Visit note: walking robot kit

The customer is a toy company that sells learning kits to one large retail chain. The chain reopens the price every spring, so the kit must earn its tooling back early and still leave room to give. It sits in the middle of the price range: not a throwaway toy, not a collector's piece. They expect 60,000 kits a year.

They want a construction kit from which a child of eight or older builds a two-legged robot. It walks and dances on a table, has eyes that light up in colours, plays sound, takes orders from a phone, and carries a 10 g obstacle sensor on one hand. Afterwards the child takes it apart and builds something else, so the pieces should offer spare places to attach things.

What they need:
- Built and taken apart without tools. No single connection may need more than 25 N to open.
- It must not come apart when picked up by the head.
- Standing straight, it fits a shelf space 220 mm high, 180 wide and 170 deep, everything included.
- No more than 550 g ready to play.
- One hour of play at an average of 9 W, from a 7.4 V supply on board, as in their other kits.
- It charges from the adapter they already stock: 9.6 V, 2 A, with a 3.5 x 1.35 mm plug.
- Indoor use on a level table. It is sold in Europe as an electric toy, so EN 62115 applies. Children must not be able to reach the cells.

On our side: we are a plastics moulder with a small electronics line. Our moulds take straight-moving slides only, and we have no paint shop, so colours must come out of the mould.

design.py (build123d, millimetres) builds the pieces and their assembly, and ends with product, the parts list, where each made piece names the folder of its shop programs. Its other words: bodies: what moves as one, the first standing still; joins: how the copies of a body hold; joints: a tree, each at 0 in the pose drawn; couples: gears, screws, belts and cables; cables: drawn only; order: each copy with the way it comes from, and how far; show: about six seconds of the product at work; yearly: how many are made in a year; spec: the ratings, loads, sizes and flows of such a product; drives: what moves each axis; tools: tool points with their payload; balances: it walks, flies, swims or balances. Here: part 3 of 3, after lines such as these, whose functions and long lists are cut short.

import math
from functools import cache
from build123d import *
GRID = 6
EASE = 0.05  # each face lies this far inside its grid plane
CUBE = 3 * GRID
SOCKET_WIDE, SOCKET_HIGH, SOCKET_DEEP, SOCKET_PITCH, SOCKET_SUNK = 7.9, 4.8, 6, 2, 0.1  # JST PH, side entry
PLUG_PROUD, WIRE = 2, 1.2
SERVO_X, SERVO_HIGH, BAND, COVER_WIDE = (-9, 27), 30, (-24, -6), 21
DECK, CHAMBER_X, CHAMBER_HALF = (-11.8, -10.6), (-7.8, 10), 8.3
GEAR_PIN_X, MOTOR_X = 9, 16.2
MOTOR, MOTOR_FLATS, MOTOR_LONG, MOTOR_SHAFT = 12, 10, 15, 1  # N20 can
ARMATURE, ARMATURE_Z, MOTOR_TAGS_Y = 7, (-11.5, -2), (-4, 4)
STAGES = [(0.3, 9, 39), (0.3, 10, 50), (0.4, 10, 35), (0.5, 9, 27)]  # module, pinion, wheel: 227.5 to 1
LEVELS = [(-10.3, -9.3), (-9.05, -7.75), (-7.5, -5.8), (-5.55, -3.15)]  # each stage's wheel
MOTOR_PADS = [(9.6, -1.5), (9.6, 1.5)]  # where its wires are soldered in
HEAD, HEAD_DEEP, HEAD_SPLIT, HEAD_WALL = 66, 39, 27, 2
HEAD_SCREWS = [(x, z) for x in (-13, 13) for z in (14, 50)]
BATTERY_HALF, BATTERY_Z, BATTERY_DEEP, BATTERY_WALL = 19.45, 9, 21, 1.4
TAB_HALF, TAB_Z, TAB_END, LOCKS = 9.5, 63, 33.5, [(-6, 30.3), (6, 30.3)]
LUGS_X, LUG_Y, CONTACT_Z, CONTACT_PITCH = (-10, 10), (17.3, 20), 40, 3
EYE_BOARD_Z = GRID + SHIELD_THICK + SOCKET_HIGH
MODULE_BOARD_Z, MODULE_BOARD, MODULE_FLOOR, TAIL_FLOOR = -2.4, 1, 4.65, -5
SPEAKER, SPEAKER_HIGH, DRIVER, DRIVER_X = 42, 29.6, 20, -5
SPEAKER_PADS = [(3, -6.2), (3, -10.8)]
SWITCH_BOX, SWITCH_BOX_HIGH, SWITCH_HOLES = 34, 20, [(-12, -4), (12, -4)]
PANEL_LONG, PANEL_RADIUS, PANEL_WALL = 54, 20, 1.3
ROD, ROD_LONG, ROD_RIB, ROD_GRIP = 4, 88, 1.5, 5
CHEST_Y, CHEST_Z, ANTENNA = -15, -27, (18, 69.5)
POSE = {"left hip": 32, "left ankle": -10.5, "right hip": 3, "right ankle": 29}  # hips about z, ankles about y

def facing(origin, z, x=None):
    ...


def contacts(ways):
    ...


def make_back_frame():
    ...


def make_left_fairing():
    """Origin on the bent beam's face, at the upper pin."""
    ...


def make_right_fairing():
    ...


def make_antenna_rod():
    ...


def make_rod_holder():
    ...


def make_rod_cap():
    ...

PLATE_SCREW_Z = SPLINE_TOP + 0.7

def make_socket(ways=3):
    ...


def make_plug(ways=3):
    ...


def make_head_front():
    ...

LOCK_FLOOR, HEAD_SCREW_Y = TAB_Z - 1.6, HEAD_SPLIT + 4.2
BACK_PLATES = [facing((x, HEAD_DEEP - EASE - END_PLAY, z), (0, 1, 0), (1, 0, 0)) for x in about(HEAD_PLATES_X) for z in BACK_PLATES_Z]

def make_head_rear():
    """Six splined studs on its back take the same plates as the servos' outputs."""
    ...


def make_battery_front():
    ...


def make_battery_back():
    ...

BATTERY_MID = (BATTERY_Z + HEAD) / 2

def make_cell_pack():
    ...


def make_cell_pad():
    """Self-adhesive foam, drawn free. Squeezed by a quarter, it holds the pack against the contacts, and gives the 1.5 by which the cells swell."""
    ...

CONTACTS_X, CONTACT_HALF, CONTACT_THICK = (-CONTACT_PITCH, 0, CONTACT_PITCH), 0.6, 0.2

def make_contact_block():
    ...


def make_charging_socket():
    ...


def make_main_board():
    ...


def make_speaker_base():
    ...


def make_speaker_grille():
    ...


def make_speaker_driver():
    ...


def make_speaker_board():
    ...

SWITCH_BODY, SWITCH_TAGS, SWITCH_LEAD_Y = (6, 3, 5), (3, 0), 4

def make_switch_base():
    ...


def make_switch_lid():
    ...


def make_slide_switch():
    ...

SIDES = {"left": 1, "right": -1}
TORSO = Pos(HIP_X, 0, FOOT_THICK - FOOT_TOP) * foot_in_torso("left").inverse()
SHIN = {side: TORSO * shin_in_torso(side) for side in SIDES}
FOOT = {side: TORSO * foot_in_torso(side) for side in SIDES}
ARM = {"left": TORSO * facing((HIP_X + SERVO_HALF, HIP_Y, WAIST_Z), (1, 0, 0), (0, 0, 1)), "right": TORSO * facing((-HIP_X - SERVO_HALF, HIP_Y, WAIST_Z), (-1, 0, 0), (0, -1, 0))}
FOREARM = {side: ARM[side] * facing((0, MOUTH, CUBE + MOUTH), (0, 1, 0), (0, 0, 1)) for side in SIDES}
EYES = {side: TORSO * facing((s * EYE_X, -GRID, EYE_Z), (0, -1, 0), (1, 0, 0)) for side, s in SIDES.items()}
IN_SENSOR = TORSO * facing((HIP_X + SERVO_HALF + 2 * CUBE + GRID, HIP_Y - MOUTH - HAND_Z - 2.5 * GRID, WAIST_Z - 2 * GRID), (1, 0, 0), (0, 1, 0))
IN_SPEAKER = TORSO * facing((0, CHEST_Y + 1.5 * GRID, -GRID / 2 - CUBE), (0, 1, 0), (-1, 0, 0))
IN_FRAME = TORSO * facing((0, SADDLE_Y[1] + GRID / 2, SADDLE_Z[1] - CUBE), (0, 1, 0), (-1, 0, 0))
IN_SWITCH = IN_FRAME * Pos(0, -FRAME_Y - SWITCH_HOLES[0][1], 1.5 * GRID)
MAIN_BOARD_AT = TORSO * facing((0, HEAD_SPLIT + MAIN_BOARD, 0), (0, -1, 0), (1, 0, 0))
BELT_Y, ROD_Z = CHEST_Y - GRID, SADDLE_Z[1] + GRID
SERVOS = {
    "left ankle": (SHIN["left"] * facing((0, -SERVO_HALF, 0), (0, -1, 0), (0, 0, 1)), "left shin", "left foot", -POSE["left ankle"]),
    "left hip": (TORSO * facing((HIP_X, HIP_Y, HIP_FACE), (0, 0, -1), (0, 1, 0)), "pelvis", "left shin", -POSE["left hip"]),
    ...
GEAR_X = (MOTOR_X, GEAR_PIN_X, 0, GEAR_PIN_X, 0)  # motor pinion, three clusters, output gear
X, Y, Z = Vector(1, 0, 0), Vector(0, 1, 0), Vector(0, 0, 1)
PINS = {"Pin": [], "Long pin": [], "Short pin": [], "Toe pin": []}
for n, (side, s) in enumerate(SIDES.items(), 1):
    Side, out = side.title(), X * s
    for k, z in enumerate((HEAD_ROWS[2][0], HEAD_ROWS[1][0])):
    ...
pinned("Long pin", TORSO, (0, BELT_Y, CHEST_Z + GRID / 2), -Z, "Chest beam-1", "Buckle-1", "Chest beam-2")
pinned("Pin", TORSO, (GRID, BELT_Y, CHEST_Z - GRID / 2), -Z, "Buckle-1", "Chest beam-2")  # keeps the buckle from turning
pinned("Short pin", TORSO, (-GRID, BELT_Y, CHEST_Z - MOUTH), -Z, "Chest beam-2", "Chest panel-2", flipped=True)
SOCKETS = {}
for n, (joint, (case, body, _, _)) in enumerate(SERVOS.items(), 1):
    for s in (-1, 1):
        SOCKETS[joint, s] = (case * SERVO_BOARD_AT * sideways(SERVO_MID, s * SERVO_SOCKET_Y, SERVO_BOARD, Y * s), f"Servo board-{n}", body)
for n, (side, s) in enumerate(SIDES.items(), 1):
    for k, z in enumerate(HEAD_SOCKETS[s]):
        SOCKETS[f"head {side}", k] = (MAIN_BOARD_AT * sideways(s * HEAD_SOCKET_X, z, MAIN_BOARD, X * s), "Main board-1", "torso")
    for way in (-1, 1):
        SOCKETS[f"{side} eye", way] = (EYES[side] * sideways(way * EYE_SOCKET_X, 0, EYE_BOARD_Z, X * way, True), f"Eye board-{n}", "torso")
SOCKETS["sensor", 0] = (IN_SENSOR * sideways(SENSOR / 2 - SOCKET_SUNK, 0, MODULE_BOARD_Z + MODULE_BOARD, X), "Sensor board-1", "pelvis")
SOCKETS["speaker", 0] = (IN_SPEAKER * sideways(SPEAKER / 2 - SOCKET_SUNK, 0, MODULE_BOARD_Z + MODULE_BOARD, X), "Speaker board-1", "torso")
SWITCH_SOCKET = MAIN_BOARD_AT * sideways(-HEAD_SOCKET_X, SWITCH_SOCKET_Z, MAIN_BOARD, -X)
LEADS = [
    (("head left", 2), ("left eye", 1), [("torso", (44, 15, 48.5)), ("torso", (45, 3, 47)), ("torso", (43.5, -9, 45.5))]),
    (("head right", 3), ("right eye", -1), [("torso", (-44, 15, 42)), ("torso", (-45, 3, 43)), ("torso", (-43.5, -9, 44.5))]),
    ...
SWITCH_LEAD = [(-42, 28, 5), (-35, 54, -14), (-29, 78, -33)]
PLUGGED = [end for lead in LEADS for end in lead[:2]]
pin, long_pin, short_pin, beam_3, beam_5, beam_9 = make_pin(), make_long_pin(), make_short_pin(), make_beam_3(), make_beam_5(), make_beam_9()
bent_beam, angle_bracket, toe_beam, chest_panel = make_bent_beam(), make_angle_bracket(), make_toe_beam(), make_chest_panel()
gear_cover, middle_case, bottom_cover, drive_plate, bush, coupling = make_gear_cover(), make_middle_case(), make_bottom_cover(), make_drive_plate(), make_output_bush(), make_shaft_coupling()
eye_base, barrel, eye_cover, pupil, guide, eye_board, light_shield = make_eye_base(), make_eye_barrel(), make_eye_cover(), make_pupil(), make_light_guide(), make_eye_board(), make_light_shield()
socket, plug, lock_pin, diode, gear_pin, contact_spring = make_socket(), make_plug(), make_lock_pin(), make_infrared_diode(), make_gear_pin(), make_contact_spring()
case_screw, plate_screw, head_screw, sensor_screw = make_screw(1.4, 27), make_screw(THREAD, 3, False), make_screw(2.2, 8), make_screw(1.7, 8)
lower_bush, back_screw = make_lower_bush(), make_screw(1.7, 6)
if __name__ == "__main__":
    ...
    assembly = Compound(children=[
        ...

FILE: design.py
        IN_FRAME * make_back_frame(),  # Back frame-1
        TORSO * Pos(*ANTENNA, ROD_Z - GRID / 2) * Rot(0, 0, 90) * beam_3,  # Antenna beam-1
        TORSO * Pos(*ANTENNA, ROD_Z) * make_rod_holder(),  # Rod holder-1
        TORSO * Pos(*ANTENNA, ROD_Z + GRID - ROD_GRIP) * make_antenna_rod(),  # Antenna rod-1
        TORSO * Pos(*ANTENNA, ROD_Z + GRID + ROD_LONG - 2 * ROD_GRIP) * make_rod_cap(),  # Rod cap-1
        IN_SWITCH * make_switch_base(),  # Switch base-1
        IN_SWITCH * make_switch_lid(),  # Switch lid-1
        IN_SWITCH * Pos(0, 0, MODULE_FLOOR) * make_slide_switch(),  # Power switch-1
        TORSO * make_head_front(),  # Head front-1
        TORSO * make_head_rear(),  # Head rear-1
        *[TORSO * facing((x, HEAD_SCREW_Y, z), Y) * head_screw for x, z in HEAD_SCREWS],  # Head screw
        *[TORSO * place * drive_plate for place in BACK_PLATES],  # Back plate
        *[TORSO * place * Pos(0, 0, PLATE_SCREW_Z) * back_screw for place in BACK_PLATES],  # Back screw
        MAIN_BOARD_AT * make_main_board(),  # Main board-1
        TORSO * make_contact_block(),  # Contact block-1
        *[TORSO * Pos(x, 0, CONTACT_Z) * contact_spring for x in CONTACTS_X],  # Contact spring
        TORSO * make_charging_socket(),  # Charging socket-1
        SWITCH_SOCKET * make_socket(2),  # Switch socket-1
        SWITCH_SOCKET * make_plug(2),  # Switch plug-1
        TORSO * make_battery_front(),  # Battery front-1
        TORSO * make_battery_back(),  # Battery back-1
        TORSO * make_cell_pack(),  # Cell pack-1
        TORSO * facing((0, EASE + BATTERY_WALL, BATTERY_MID), Y, X) * make_cell_pad(),  # Cell pad-1
        *[TORSO * Pos(x, y, HEAD - 0.15) * lock_pin for x, y in LOCKS],  # Lock pin
        *[eye * eye_base for eye in EYES.values()],  # Eye base
        *[eye * barrel for eye in EYES.values()],  # Eye barrel
        *[eye * eye_cover for eye in EYES.values()],  # Eye cover
        *[eye * pupil for eye in EYES.values()],  # Pupil
        *[eye * guide for eye in EYES.values()],  # Light guide
        *[eye * Pos(0, 0, EYE_BOARD_Z) * eye_board for eye in EYES.values()],  # Eye board
        *[eye * Pos(0, 0, GRID) * light_shield for eye in EYES.values()],  # Light shield
        *[TORSO * Pos(0, CHEST_Y, CHEST_Z) * Rot(0, turn, 0) * Pos(0, 0, CUBE) * chest_panel for turn in (0, 180)],  # Chest panel
        *[TORSO * Pos(0, BELT_Y, CHEST_Z + z) * beam_9 for z in (GRID, -GRID)],  # Chest beam
        TORSO * facing((0, CHEST_Y + GRID, -GRID / 2), Y, X) * beam_9,  # Chest beam-3
        *[TORSO * Pos(s * CUBE, BELT_Y, CHEST_Z) * beam_3 for s in SIDES.values()],  # Belt insert
        TORSO * Pos(0, BELT_Y, CHEST_Z) * beam_3,  # Buckle-1
        *[TORSO * facing((s * (PANEL_LONG + GRID) / 2, CHEST_Y, CHEST_Z), X, Z) * beam_9 for s in SIDES.values()],  # Side beam
        *[TORSO * facing((s * (HEAD + GRID) / 2, CHEST_Y, -GRID / 2), X, Y) * bent_beam for s in SIDES.values()],  # Bent beam
        TORSO * Pos(HEAD / 2 + GRID, CHEST_Y, CHEST_Z + GRID) * make_left_fairing(),  # Left fairing-1
        TORSO * Pos(-HEAD / 2 - GRID, CHEST_Y, CHEST_Z + GRID) * make_right_fairing(),  # Right fairing-1
        IN_SPEAKER * make_speaker_base(),  # Speaker base-1
        IN_SPEAKER * make_speaker_grille(),  # Speaker grille-1
        IN_SPEAKER * Pos(0, 0, MODULE_BOARD_Z) * make_speaker_board(),  # Speaker board-1
        IN_SPEAKER * Pos(DRIVER_X, 0, MODULE_FLOOR) * make_speaker_driver(),  # Speaker driver-1
        *[place * socket for place, _, _ in SOCKETS.values()],  # Socket
        *[SOCKETS[end][0] * plug for end in PLUGGED],  # Plug
        *[place * pin for place, _, _ in PINS["Pin"]],  # Pin
        *[place * long_pin for place, _, _ in PINS["Long pin"]],  # Long pin
        *[place * short_pin for place, _, _ in PINS["Short pin"]],  # Short pin
        *[place * pin for place, _, _ in PINS["Toe pin"]],  # Toe pin
    ])


# ---- The product
ORANGE, GREY, WHITE, BLACK, BLUE = "#f2592a plastic", "#a2a2a4 plastic", "#f2f2f2 plastic", "#1c1c1e plastic", "#3cc8ea plastic"
ACETAL = "acetal (POM)"


def made(finish, *names, material="ABS", folder=None):
    return {name: {"folder": folder or name.lower().replace(" ", "_"), "material": material, "finish": finish} for name in names}


def bought(what, finish, material, grams):
    return {"bought": what, "finish": finish, "material": material, "grams": grams}


MOTOR_NAME = "DC motor N20 7.4 V, 15200 rpm, 2.7 mNm and 1 A at stall, knurled shaft"
CONTACT_NAME = "spring contact block, 3-way, 5 A"
POT_NAME = "endless rotary potentiometer 9 mm, 5 kOhm, surface mount, 2 mm brass shaft with two flats"

PIECES = {
    **made(GREY, "Left foot", "Right foot", "Foot block", "Toe beam", "Left bracket", "Right bracket", "Hip block", "Arm block", "Elbow", "Forearm", "Wrist"),
    **made(GREY, "Head front", "Head rear", "Battery front", "Battery back", "Switch base", "Switch lid"),
    **made("#c8c8ca plastic", "Saddle"),
    **made(ORANGE, "Left shield", "Right shield", "Angle bracket", "Bent beam", "Eye base", "Eye barrel"),
    **made(WHITE, "Chest panel", "Left fairing", "Right fairing", "Sensor inner", "Sensor outer"),
    **made(BLACK, "Middle case", "Gear cover", "Bottom cover", "Sensor face", "Antenna rod", "Speaker base", "Speaker grille"),
    **made(BLUE, "Back frame"),
    **made(ORANGE, "Middle toe", folder="beam_5"),
    **made(ORANGE, "Chest beam", folder="beam_9"), **made(GREY, "Side beam", folder="beam_9"),
    **made(ORANGE, "Buckle", folder="beam_3"), **made(BLUE, "Belt insert", folder="beam_3"), **made(GREY, "Antenna beam", folder="beam_3"),
    **made("#22a8d4 plastic", "Pin", material=ACETAL), **made("#58c828 plastic", "Toe pin", material=ACETAL, folder="pin"),
    **made("#d41c24 plastic", "Long pin", material=ACETAL), **made("#58c828 plastic", "Short pin", material=ACETAL),
    **made(GREY, "Pivot pin", "Rod holder", "Rod cap", material=ACETAL), **made(BLACK, "Drive plate", "Pupil", material=ACETAL),
    **made(GREY, "Back plate", material=ACETAL, folder="drive_plate"),
    **made(WHITE, "Motor pinion", "Shaft coupling", material=ACETAL),
    **made("steel", "First gear", "Second gear", "Third gear", "Output gear", material="alloy steel 42CrMo4"),  # hardened and greased: the teeth carry up to 240 MPa at stall
    **made("bronze", "Output bush", material="sintered bronze"),
    **made(WHITE, "Eye cover", material="PC"),  # opal: it lets the lamps shine through
    **made("clear", "Light guide", "Lock pin", material="PC"),
    **made(BLACK, "Light shield", material="PET"),
    **made("#303030 rubber", "Cell pad", material="foam"),
    **made("green", "Main board", "Servo board", "Eye board", "Sensor board", "Speaker board", material="FR4"),
    "Plate screw": {"bought": "ISO7045 M1.6x3"},  # bought with a locking patch on its thread
    "Case screw": {"bought": "TAPPING 1.4x27"},
    "Head screw": {"bought": "TAPPING 2.2x8"}, "Sensor screw": {"bought": "TAPPING 1.7x8"}, "Back screw": {"bought": "TAPPING 1.7x6"},
    "Gear pin": {"bought": "ISO2338 1.5x14"},
    "Lower bush": bought("oil-filled sintered bronze bush 2 x 4 x 3", "bronze", "sintered bronze", 0.18),
    "Motor": bought(MOTOR_NAME, "zinc steel", "steel", 4.5), "Motor rotor": bought(MOTOR_NAME, "steel", "steel", 1.8),
    "Potentiometer": bought(POT_NAME, "#2a6a3c plastic", "PBT-GF30", 0.8), "Potentiometer shaft": bought(POT_NAME, "brass", "brass C360", 0.12),
    "Socket": bought("JST PH 3-way side-entry socket, 2 A", WHITE, "PA6", 0.2), "Plug": bought("JST PH 3-way plug, 2 A", WHITE, "PA6", 0.15),
    "Switch socket": bought("JST PH 2-way side-entry socket, 2 A", WHITE, "PA6", 0.15), "Switch plug": bought("JST PH 2-way plug, 2 A", WHITE, "PA6", 0.1),
    "Cell pack": bought("lithium-ion pack 2S 7.4 V 1500 mAh with protection board and thermistor", "#3868b8 plastic", "lithium-ion", 73),
    "Contact block": bought(CONTACT_NAME, BLACK, "PA6", 0.3),
    "Contact spring": bought(CONTACT_NAME, "gold", "phosphor bronze", 0.03) | {"flexible": True},
    "Charging socket": bought("DC socket 3.5 x 1.35, upright, 12 V 2 A", BLACK, "PBT-GF30", 0.8),
    "Power switch": bought("slide switch 12 x 6, 30 V 0.5 A", BLACK, "PA6", 0.8),
    "Speaker driver": bought("loudspeaker 20 mm, 8 Ohm 1 W", "zinc steel", "steel", 3),
    "Infrared emitter": bought("LED 3 mm, 940 nm, 1.4 V 50 mA 0.07 W", BLACK, "epoxy", 0.15),
    "Infrared receiver": bought("phototransistor 3 mm, 940 nm", BLACK, "epoxy", 0.15),
}


def copies(name, *numbers):
    return [f"{name}-{n}" for n in numbers or [1]]


def each(names, n=1):
    return [f"{name}-{n}" for name in names.split(", ")]


def point(frame, at=(0, 0, 0)):
    return [round(v, 4) for v in (frame * Pos(at)).position]


def heading(frame, way):
    return [round(v, 6) for v in (frame * Pos(way)).position - frame.position]


def put(what, frame=None, way=None, travel=30):
    step = {"put": [what] if isinstance(what, str) else what}
    return step | {"from": heading(frame, way), "travel": travel} if frame else step


ALL_PINS = [(f"{kind}-{n}", seat, held) for kind, pins in PINS.items() for n, (_, seat, held) in enumerate(pins, 1)]


def with_pins(*steps):
    """After each piece, the pins that are pushed into it."""
    out = []
    for step in steps:
        out.append(step)
        out += [put(name, seat, Z, 14) for name, seat, held in ALL_PINS if held[0] in step["put"] and held[0] not in PINNED_LATER]
    return out


def group(name, *steps):
    return {"group": name, "steps": with_pins(*steps)}


SOCKET_NAMES = {key: f"Socket-{n}" for n, key in enumerate(SOCKETS, 1)}
PLUG_NAMES = {key: f"Plug-{n}" for n, key in enumerate(PLUGGED, 1)}


def sockets_on(board):
    return [put(SOCKET_NAMES[key], place, Z, 8) for key, (place, on, _) in SOCKETS.items() if on == board]


def plug_in(*keys):
    return [put(PLUG_NAMES[key], SOCKETS[key][0], Y, 6) for key in keys if key in PLUG_NAMES]


BACK_PLATE_NAMES, BACK_SCREW_NAMES = (copies(name, *range(1, len(BACK_PLATES) + 1)) for name in ("Back plate", "Back screw"))
PINNED_LATER = ["Head front-1", "Speaker grille-1"]  # the factory closes these modules; the user pushes their pins in
BODIES = {
    "left foot": each("Left foot, Foot block, Middle toe, Left bracket, Left shield, Pivot pin") + copies("Toe beam", 1, 2),
    "left shin": [],
    "pelvis": each("Hip block, Sensor inner, Sensor outer, Sensor face, Sensor board, Infrared emitter, Infrared receiver") + copies("Sensor screw", 1, 2, 3, 4)
    + each("Arm block, Elbow, Forearm, Wrist") + each("Arm block, Elbow, Forearm, Wrist", 2) + copies("Angle bracket", 5, 6),
    "right shin": [],
    "right foot": each("Right foot, Right bracket, Right shield") + each("Foot block, Middle toe, Pivot pin", 2) + copies("Toe beam", 3, 4),
    "torso": each("Saddle, Back frame, Antenna beam, Rod holder, Antenna rod, Rod cap, Switch base, Switch lid, Power switch, Head front, Head rear, Main board, Contact block, Charging socket")
    + each("Switch socket, Switch plug, Battery front, Battery back, Cell pack, Cell pad, Buckle, Left fairing, Right fairing, Speaker base, Speaker grille, Speaker board, Speaker driver")
    + copies("Head screw", 1, 2, 3, 4) + copies("Angle bracket", 1, 2, 3, 4) + copies("Chest beam", 1, 2, 3) + copies("Contact spring", 1, 2, 3) + BACK_PLATE_NAMES + BACK_SCREW_NAMES
    + [c for n in (1, 2) for c in each("Lock pin, Eye base, Eye barrel, Eye cover, Pupil, Light guide, Eye board, Light shield, Chest panel, Belt insert, Side beam, Bent beam", n)],
}

# joint: (body it stands on, body it moves, least and greatest angle about the torso's z or y)
# Each servo is set over 118 degrees either way; an ankle's range ends before the foot meets arm or chest, the waist's before the head meets a hip servo.
SWEEP = 118
LIMITS = {
    "left ankle": ("left foot", "left shin", -80, 100),
    "left hip": ("left shin", "pelvis", -SWEEP, SWEEP),
    "right hip": ("pelvis", "right shin", -SWEEP, SWEEP),
    "right ankle": ("right shin", "right foot", -100, 80),
    "waist": ("pelvis", "torso", -14, 14),
}
TRAIN = [("rotor", "Motor pinion"), ("first gear", "First gear"), ("second gear", "Second gear"), ("third gear", "Third gear")]
POLES = ("black plastic", "red plastic")
JOINTS, COUPLES, DRIVES, JOINS, ORDER, CABLES = [], [], [], [], [], []


def wire(d, finish, stations):
    """stations: (body, point, direction or None); between its ends a wire follows its neighbours."""
    spots = [Vector(at) for _, at, _ in stations]
    ways = [Vector(way) if way else (spots[k + 1] - spots[k]).normalized() + (spots[k] - spots[k - 1]).normalized() for k, (_, _, way) in enumerate(stations)]
    CABLES.append({"d": d, "finish": finish, "through": [[body, [round(v, 2) for v in at], [round(v, 3) for v in way.normalized()]] for (body, _, _), at, way in zip(stations, spots, ways)]})


for n, (joint, (case, holder, driven, angle)) in enumerate(SERVOS.items(), 1):
    on, moves, least, most = LIMITS[joint]
    screws = copies("Case screw", *range(4 * n - 3, 4 * n + 1))
    BODIES[holder] += each("Middle case, Gear cover, Bottom cover, Output bush, Lower bush, Motor, Gear pin, Potentiometer, Servo board", n) + screws
    BODIES[driven] += each("Output gear, Shaft coupling, Drive plate, Plate screw, Potentiometer shaft", n)
    JOINTS.append({"name": joint, "type": "hinge", "on": on, "moves": moves, "at": point(case), "axis": heading(case, Z if moves == holder else -Z), "range": [least + angle, most + angle]})
    # rated: what the motor bears for good in its closed case, 0.25 A and 0.5 W; peak: stalled on a full pack, for seconds; speed: without load
    DRIVES.append({"joint": joint, "by": each("Motor, Motor rotor", n), "rated": 0.1, "peak": 0.4, "speed": 400, "brake": False})
    leader, leading_gear = joint, "Output gear"
    for stage, (name, gear) in reversed(list(enumerate(TRAIN))):
        body = f"{joint} {name}"
        BODIES[body] = copies(gear, n) + (copies("Motor rotor", n) if stage == 0 else [])
        JOINTS.append({"name": body, "type": "hinge", "on": holder, "moves": body, "at": point(case, (GEAR_X[stage], 0, LEVELS[stage][1])), "axis": heading(case, -Z)})
        COUPLES.append({"follows": body, "drive": leader, "ratio": -STAGES[stage][2] / STAGES[stage][1], "between": [f"{gear}-{n}", f"{leading_gear}-{n}"]})
        leader, leading_gear = body, gear
    JOINS += [[*each(pair, n), "press"] for pair in ("Output bush, Gear cover", "Lower bush, Middle case", "Gear pin, Middle case", "Motor pinion, Motor rotor")]
    JOINS.append([*each("Potentiometer, Servo board", n), "solder"])
    ORDER += [
        group(f"{joint} board", put(f"Servo board-{n}"), *sockets_on(f"Servo board-{n}"), put(each("Potentiometer, Potentiometer shaft", n), case, Z)),
        group(f"{joint} cover", put(f"Gear cover-{n}"), put(f"Output bush-{n}", case, Z)),
        group(f"{joint} motor", put(each("Motor, Motor rotor", n)), put(f"Motor pinion-{n}", case, Z)),
        group(f"{joint} servo", put(f"Middle case-{n}"), *[put(copy, case, Z) for copy in each("Lower bush, Gear pin, First gear, Second gear, Third gear, Output gear", n)], put(f"@{joint} cover", case, Z),
              *[put(what, case, -Z) for what in (f"@{joint} motor", f"Shaft coupling-{n}", f"@{joint} board", f"Bottom cover-{n}")],
              put(screws, case, Z, 35), put(f"Drive plate-{n}", case, Z), put(f"Plate screw-{n}", case, Z), *plug_in((joint, -1), (joint, 1))),
    ]
    for tag, solder, colour in zip(MOTOR_TAGS_Y, MOTOR_PADS, POLES):
        wire(0.6, colour, [(holder, point(case, at), heading(case, way)) for at, way in (((MOTOR_X - 0.75, tag, DECK[0] - MOTOR_LONG - 1.4), -X), ((*solder, BAND[0]), Z))])

BODY_OF = {copy: body for body, members in BODIES.items() for copy in members}
for name, _, held in ALL_PINS:
    BODIES[BODY_OF[held[0]]].append(name)
    JOINS += [[name, copy, "snap"] for copy in held]
for key, (_, board, body) in SOCKETS.items():
    BODIES[body] += [SOCKET_NAMES[key]] + ([PLUG_NAMES[key]] if key in PLUG_NAMES else [])
    JOINS += [[SOCKET_NAMES[key], board, "solder"]] + ([[PLUG_NAMES[key], SOCKET_NAMES[key], "press"]] if key in PLUG_NAMES else [])
JOINS += [[a, b, "snap"] for a, b in (
    ("Drive plate-1", "Left bracket-1"), ("Drive plate-2", "Middle case-1"), ("Drive plate-3", "Middle case-4"), ("Drive plate-4", "Right bracket-1"), ("Drive plate-5", "Hip block-1"),
    ("Foot block-1", "Left bracket-1"), ("Foot block-2", "Right bracket-1"), ("Hip block-1", "Middle case-2"), ("Hip block-1", "Middle case-3"),
    ("Arm block-1", "Middle case-2"), ("Arm block-2", "Middle case-3"), ("Saddle-1", "Middle case-5"), ("Head front-1", "Saddle-1"),
    ("Rod holder-1", "Antenna beam-1"), ("Pivot pin-1", "Left bracket-1"), ("Pivot pin-2", "Right bracket-1"))]
JOINS += [[pin, held, "snap"] for pin in copies("Lock pin", 1, 2) for held in each("Battery back, Head rear")]  # the barb springs through both; the head holds the battery's tab down
JOINS += [[*each(pair, n), "snap"] for n in (1, 2) for pair in ("Elbow, Arm block", "Forearm, Elbow", "Forearm, Wrist", "Pupil, Eye cover", "Eye base, Eye barrel")]
JOINS += [[*each(pair), "press"] for pair in ("Antenna rod, Rod holder", "Antenna rod, Rod cap", "Switch plug, Switch socket")]
JOINS += [[*each(pair), "weld"] for pair in ("Battery front, Battery back", "Speaker base, Speaker grille", "Switch base, Switch lid")]  # ultrasonic
JOINS += [[*each(pair), "solder"] for pair in ("Switch socket, Main board", "Contact block, Main board", "Charging socket, Main board", "Infrared emitter, Sensor board", "Infrared receiver, Sensor board")]
JOINS += [[spring, "Main board-1", "solder"] for spring in copies("Contact spring", 1, 2, 3)]
JOINS += [[*each(pair), "glue"] for pair in ("Speaker driver, Speaker grille", "Cell pad, Battery front")]


def pins_into(copy):
    return [put(name, seat, Z, 14) for name, seat, held in ALL_PINS if held[0] == copy]


for n, eye in enumerate(EYES.values(), 1):
    ORDER += [
        group(f"iris {n}", put(f"Eye cover-{n}"), put(f"Pupil-{n}", eye, Z)),
        group(f"lamp board {n}", put(f"Eye board-{n}"), *sockets_on(f"Eye board-{n}")),
        group(f"eye {n}", put(f"Eye barrel-{n}"), *[put(what, eye, -Z) for what in (f"@iris {n}", f"Light guide-{n}", f"@lamp board {n}", f"Light shield-{n}", f"Eye base-{n}")]),
    ]
ORDER += [
    group("main board", put("Main board-1"), *sockets_on("Main board-1"), put("Switch socket-1", TORSO, -Y), put(copies("Contact block") + copies("Contact spring", 1, 2, 3), TORSO, -Y), put("Charging socket-1", TORSO, Y)),
    group("battery lid", put("Battery front-1"), put("Cell pad-1", TORSO, Y)),
    group("battery", put("Battery back-1"), put("Cell pack-1", TORSO, -Y), put("@battery lid", TORSO, -Y)),
    group("head back", put("Head rear-1"), put(BACK_PLATE_NAMES, TORSO, Y), put(BACK_SCREW_NAMES, TORSO, Y)),
    group("head", put("Head front-1"), put("@main board", TORSO, Y), put("@head back", TORSO, Y), put(copies("Head screw", 1, 2, 3, 4), TORSO, Y), put("@battery", TORSO, Z, 70), put(copies("Lock pin", 1, 2), TORSO, Z)),
    group("sensor board", put("Sensor board-1"), *sockets_on("Sensor board-1"), put(each("Infrared emitter, Infrared receiver"), IN_SENSOR, Z), put("Sensor face-1", IN_SENSOR, -X)),
    group("sensor", put("Sensor inner-1"), put("@sensor board", IN_SENSOR, Z), put("Sensor outer-1", IN_SENSOR, Z), put(copies("Sensor screw", 1, 2, 3, 4), IN_SENSOR, Z)),
    group("speaker board", put("Speaker board-1"), *sockets_on("Speaker board-1")),
    group("speaker", put("Speaker grille-1"), *[put(what, IN_SPEAKER, -Z) for what in ("Speaker driver-1", "@speaker board", "Speaker base-1")], *pins_into("Speaker grille-1"), *plug_in(("speaker", 0))),
    group("switch", put("Switch lid-1"), put("Power switch-1", IN_SWITCH, -Z), put("Switch base-1", IN_SWITCH, -Z)),
]
for n, (side, s) in enumerate(SIDES.items(), 1):
    Side, foot = side.title(), FOOT[side]
    ORDER += [
        group(f"{side} toes", put(f"Toe beam-{2 * n - 1}"), put(f"Middle toe-{n}", foot, X)),
        group(f"{side} leg", put(f"{Side} foot-1"), put(f"Foot block-{n}", foot, Z), put(f"@{side} toes", foot, Z), put(f"Toe beam-{2 * n}", foot, Z), put(f"{Side} bracket-1", foot, Y, 45),
              put(f"{Side} shield-1", foot, -Y), put(f"@{side} ankle servo", foot, Z, 40), put(f"Pivot pin-{n}", foot, Y)),
        group(f"{side} arm", put(f"Arm block-{n}"), put(f"Elbow-{n}", ARM[side], -Y), put(f"Forearm-{n}", ARM[side], Z), put(f"Wrist-{n}", FOREARM[side], Y * s),
              put(f"Angle bracket-{4 + n}", FOREARM[side], Z), *[put("@sensor", TORSO, X)] * (s > 0)),
    ]
ORDER += [
    group("pelvis", put("Hip block-1"), put("@left hip servo", TORSO, -Y, 45), put("@right hip servo", TORSO, -Y, 45)),
    group("antenna", put("Rod holder-1"), put("Antenna rod-1", TORSO, Z), put("Rod cap-1", TORSO, Z)),
    group("backpack", put("Saddle-1"), put("Back frame-1", TORSO, Y), put("@switch", TORSO, Y), put("Antenna beam-1", TORSO, Z), put("@antenna", TORSO, Z)),
    group("left side", put("Bent beam-1"), put("Left fairing-1", TORSO, X)),
    group("upper body", put("Chest panel-1"), put("Chest beam-1", TORSO, -Z), put(copies("Belt insert", 1, 2), TORSO, -Z), put("Buckle-1", TORSO, -Z), put("Chest beam-2", TORSO, -Z), put("Chest panel-2", TORSO, -Z),
          put("Chest beam-3", TORSO, Y), put("@speaker", TORSO, Y), put("Side beam-1", TORSO, X), put("Side beam-2", TORSO, -X), put("@left side", TORSO, X), put("@head", TORSO, -X, 80), *pins_into("Head front-1"),
          put("Bent beam-2", TORSO, -X), put("Right fairing-1", TORSO, -X), put(copies("Angle bracket", 1, 2), TORSO, X), put(copies("Angle bracket", 3, 4), TORSO, -X), put("@eye 1", TORSO, -Y), put("@eye 2", TORSO, -Y)),
    put("@left leg"), put("@pelvis", SHIN["left"], -Y, 60), put("@right leg", SHIN["right"], Y, 90), put("@waist servo", TORSO, Z, 50), put("@backpack", TORSO, Z, 55),
    put("@left arm", TORSO, -Y, 45), put("@right arm", TORSO, -Y, 45), put("@upper body", TORSO, -Y, 100),
    *plug_in(*[key for key in PLUGGED if key[0] not in (*SERVOS, "speaker")]), put("Switch plug-1", SWITCH_SOCKET, Y, 6),
]


def lead_wires(plug, ways):
    """Where each wire leaves a plug."""
    return [point(plug, (x, PLUG_PROUD, SOCKET_HIGH / 2)) for x in contacts(ways)]


def spun(vector, axis, angle):
    return vector.rotate(Axis((0, 0, 0), axis), angle) if axis.length > 1e-6 else vector


def ribbon(a, b, spots):
    """The way across a lead at each spot between plugs a and b; it twists evenly, so that each wire joins like-numbered contacts."""
    path = [Vector(point(a, (0, PLUG_PROUD, SOCKET_HIGH / 2))), *spots, Vector(point(b, (0, PLUG_PROUD, SOCKET_HIGH / 2)))]
    along = [Vector(heading(a, Y)), *[(r - q).normalized() + (q - p).normalized() for p, q, r in zip(path, path[1:], path[2:])], Vector(heading(b, -Y))]
    across = [Vector(heading(a, X))]
    for before, after in zip(along, along[1:]):
        across.append(spun(across[-1], before.cross(after), before.get_angle(after)))
    last = Vector(heading(b, X))
    twist = math.copysign(across[-1].get_angle(last), across[-1].cross(last).dot(along[-1]))
    return [spun(across[k], along[k], twist * k / (len(spots) + 1)) for k in range(1, len(spots) + 1)]


for start, end, way in LEADS:  # ground, supply and data side by side
    (a, body_a), (b, body_b) = SOCKETS[start][::2], SOCKETS[end][::2]
    spots = [Vector(point(TORSO, at)) for _, at in way]
    across = ribbon(a, b, spots)
    for k, first, last in zip((-1, 0, 1), lead_wires(a, 3), lead_wires(b, 3)):
        between = [(body, spot + aside * (k * WIRE), None) for (body, _), spot, aside in zip(way, spots, across)]
        wire(WIRE, "black rubber", [(body_a, first, heading(a, Y)), *between, (body_b, last, heading(b, -Y))])
for k, first, tag in zip((-0.5, 0.5), lead_wires(SWITCH_SOCKET, 2), SWITCH_TAGS):
    outside = [("torso", point(TORSO, Vector(at) + Z * (k * WIRE)), None) for at in SWITCH_LEAD]
    inside = [((SWITCH_BOX / 2, SWITCH_LEAD_Y + k * WIRE, -WIRE / 2), -X), ((tag + 4.5, SWITCH_LEAD_Y + k * WIRE, -1.4), None), ((tag, 0.8, MODULE_FLOOR - SWITCH_BODY[2] - 1.5), (-X - Y * 2).normalized())]
    wire(WIRE, "black rubber", [("torso", first, heading(SWITCH_SOCKET, Y)), *outside, *[("torso", point(IN_SWITCH, at), way and heading(IN_SWITCH, way)) for at, way in inside]])
for (x, y), colour in zip(SPEAKER_PADS, POLES):
    ends = [((DRIVER_X + 8 + (y + 3) * 0.6, y * 0.65, MODULE_FLOOR - 2.2), -Z), ((x, y, MODULE_BOARD_Z + MODULE_BOARD), -Z)]
    wire(0.6, colour, [("torso", point(IN_SPEAKER, at), heading(IN_SPEAKER, way)) for at, way in ends])


def step_to(seconds, ankles, hips, waist):
    angles = dict(zip(("left ankle", "right ankle", "left hip", "right hip", "waist"), (*ankles, *hips, waist)))
    return {"move": {joint: angle - POSE.get(joint, 0) for joint, angle in angles.items()}, "seconds": seconds}


STRIDE, PUSH, RAISED = 25, (-13.5, -28), (-20, 0)  # the hips' swing; the ankles as the right foot pushes off, and as it hangs free
SHOW = [
    step_to(0.6, (0, 0), (STRIDE, STRIDE), 0),  # sets the right foot down behind
    {"light": True, "seconds": 0.2},
    step_to(0.5, PUSH, (STRIDE, STRIDE), -10),  # the right foot's outer edge pushes the weight over the left foot
    step_to(0.3, RAISED, (STRIDE, STRIDE), -8),
    step_to(0.8, RAISED, (-STRIDE, -STRIDE), -8),  # swivels at the hips: the right foot swings forward
    step_to(0.3, PUSH, (-STRIDE, -STRIDE), -10),
    step_to(0.5, (0, 0), (-STRIDE, -STRIDE), 0),  # and comes down
    step_to(0.5, (0, 0), (0, 0), -12),  # dances
    step_to(0.6, (0, 0), (20, -20), 12),
    step_to(0.6, (0, 0), (0, 0), -12),
    step_to(0.4, PUSH, (0, 0), -12),
    step_to(0.5, (-22, 45), (10, -20), -6),  # kicks
    step_to(0.6, (POSE["left ankle"], POSE["right ankle"]), (POSE["left hip"], POSE["right hip"]), 0),
]

product = {
    "name": "Clip-together walking robot kit, two-legged build",
    "yearly": 60000,
    "pieces": PIECES,
    "bodies": BODIES,
    "joins": JOINS,
    "joints": JOINTS,
    "couples": COUPLES,
    "drives": DRIVES,
    "tools": [{"on": "Angle bracket-5", "at": point(IN_SENSOR), "payload_kg": 0.01}],
    "balances": True,
    # Battery rail: two cells, 7.4 V, 1.2 A on average, 5 A with all motors stalled; through the pack's protection, the spring contacts and a 5 A fuse on the main board.
    # Charging rail: 9.6 V, 2 A from the adapter, through the charging socket and a switching charger (1 A) on the main board.
    # Bus rail: the battery behind a MOSFET; at each head socket a resettable fuse holds 1.1 A and opens at 2 A. The power switch, on its two-wire lead, works the gate and so stops all drives.
    # Logic rails: 3.3 V from a regulator on each board; 5 V for the eyes' lamps and the speaker's amplifier.
    # Each bus lead carries ground, the bus rail and serial data:
    #   head - left hip - left ankle and head - right hip - right ankle (0.5 A rated, 2 A at stall each), head - waist (1 A at stall),
    #   head - each eye (eight RGB lamps), head - sensor (emitter on a transistor, receiver on an ADC input), head - speaker (controller, radio and amplifier, two wires to the driver).
    # In each servo an H-bridge (1.8 A) feeds the motor by two wires. The controller reads the potentiometer and a current shunt, and lets an overloaded joint go;
    #   a resettable fuse (holds 0.35 A, opens at 0.75 A) backs it. No brakes, no fan.
    "cables": CABLES,
    "order": ORDER,
    "show": SHOW,
    "spec": {"grams": 470, "volts": 7.4, "watts": 9, "run_hours": 1},
}
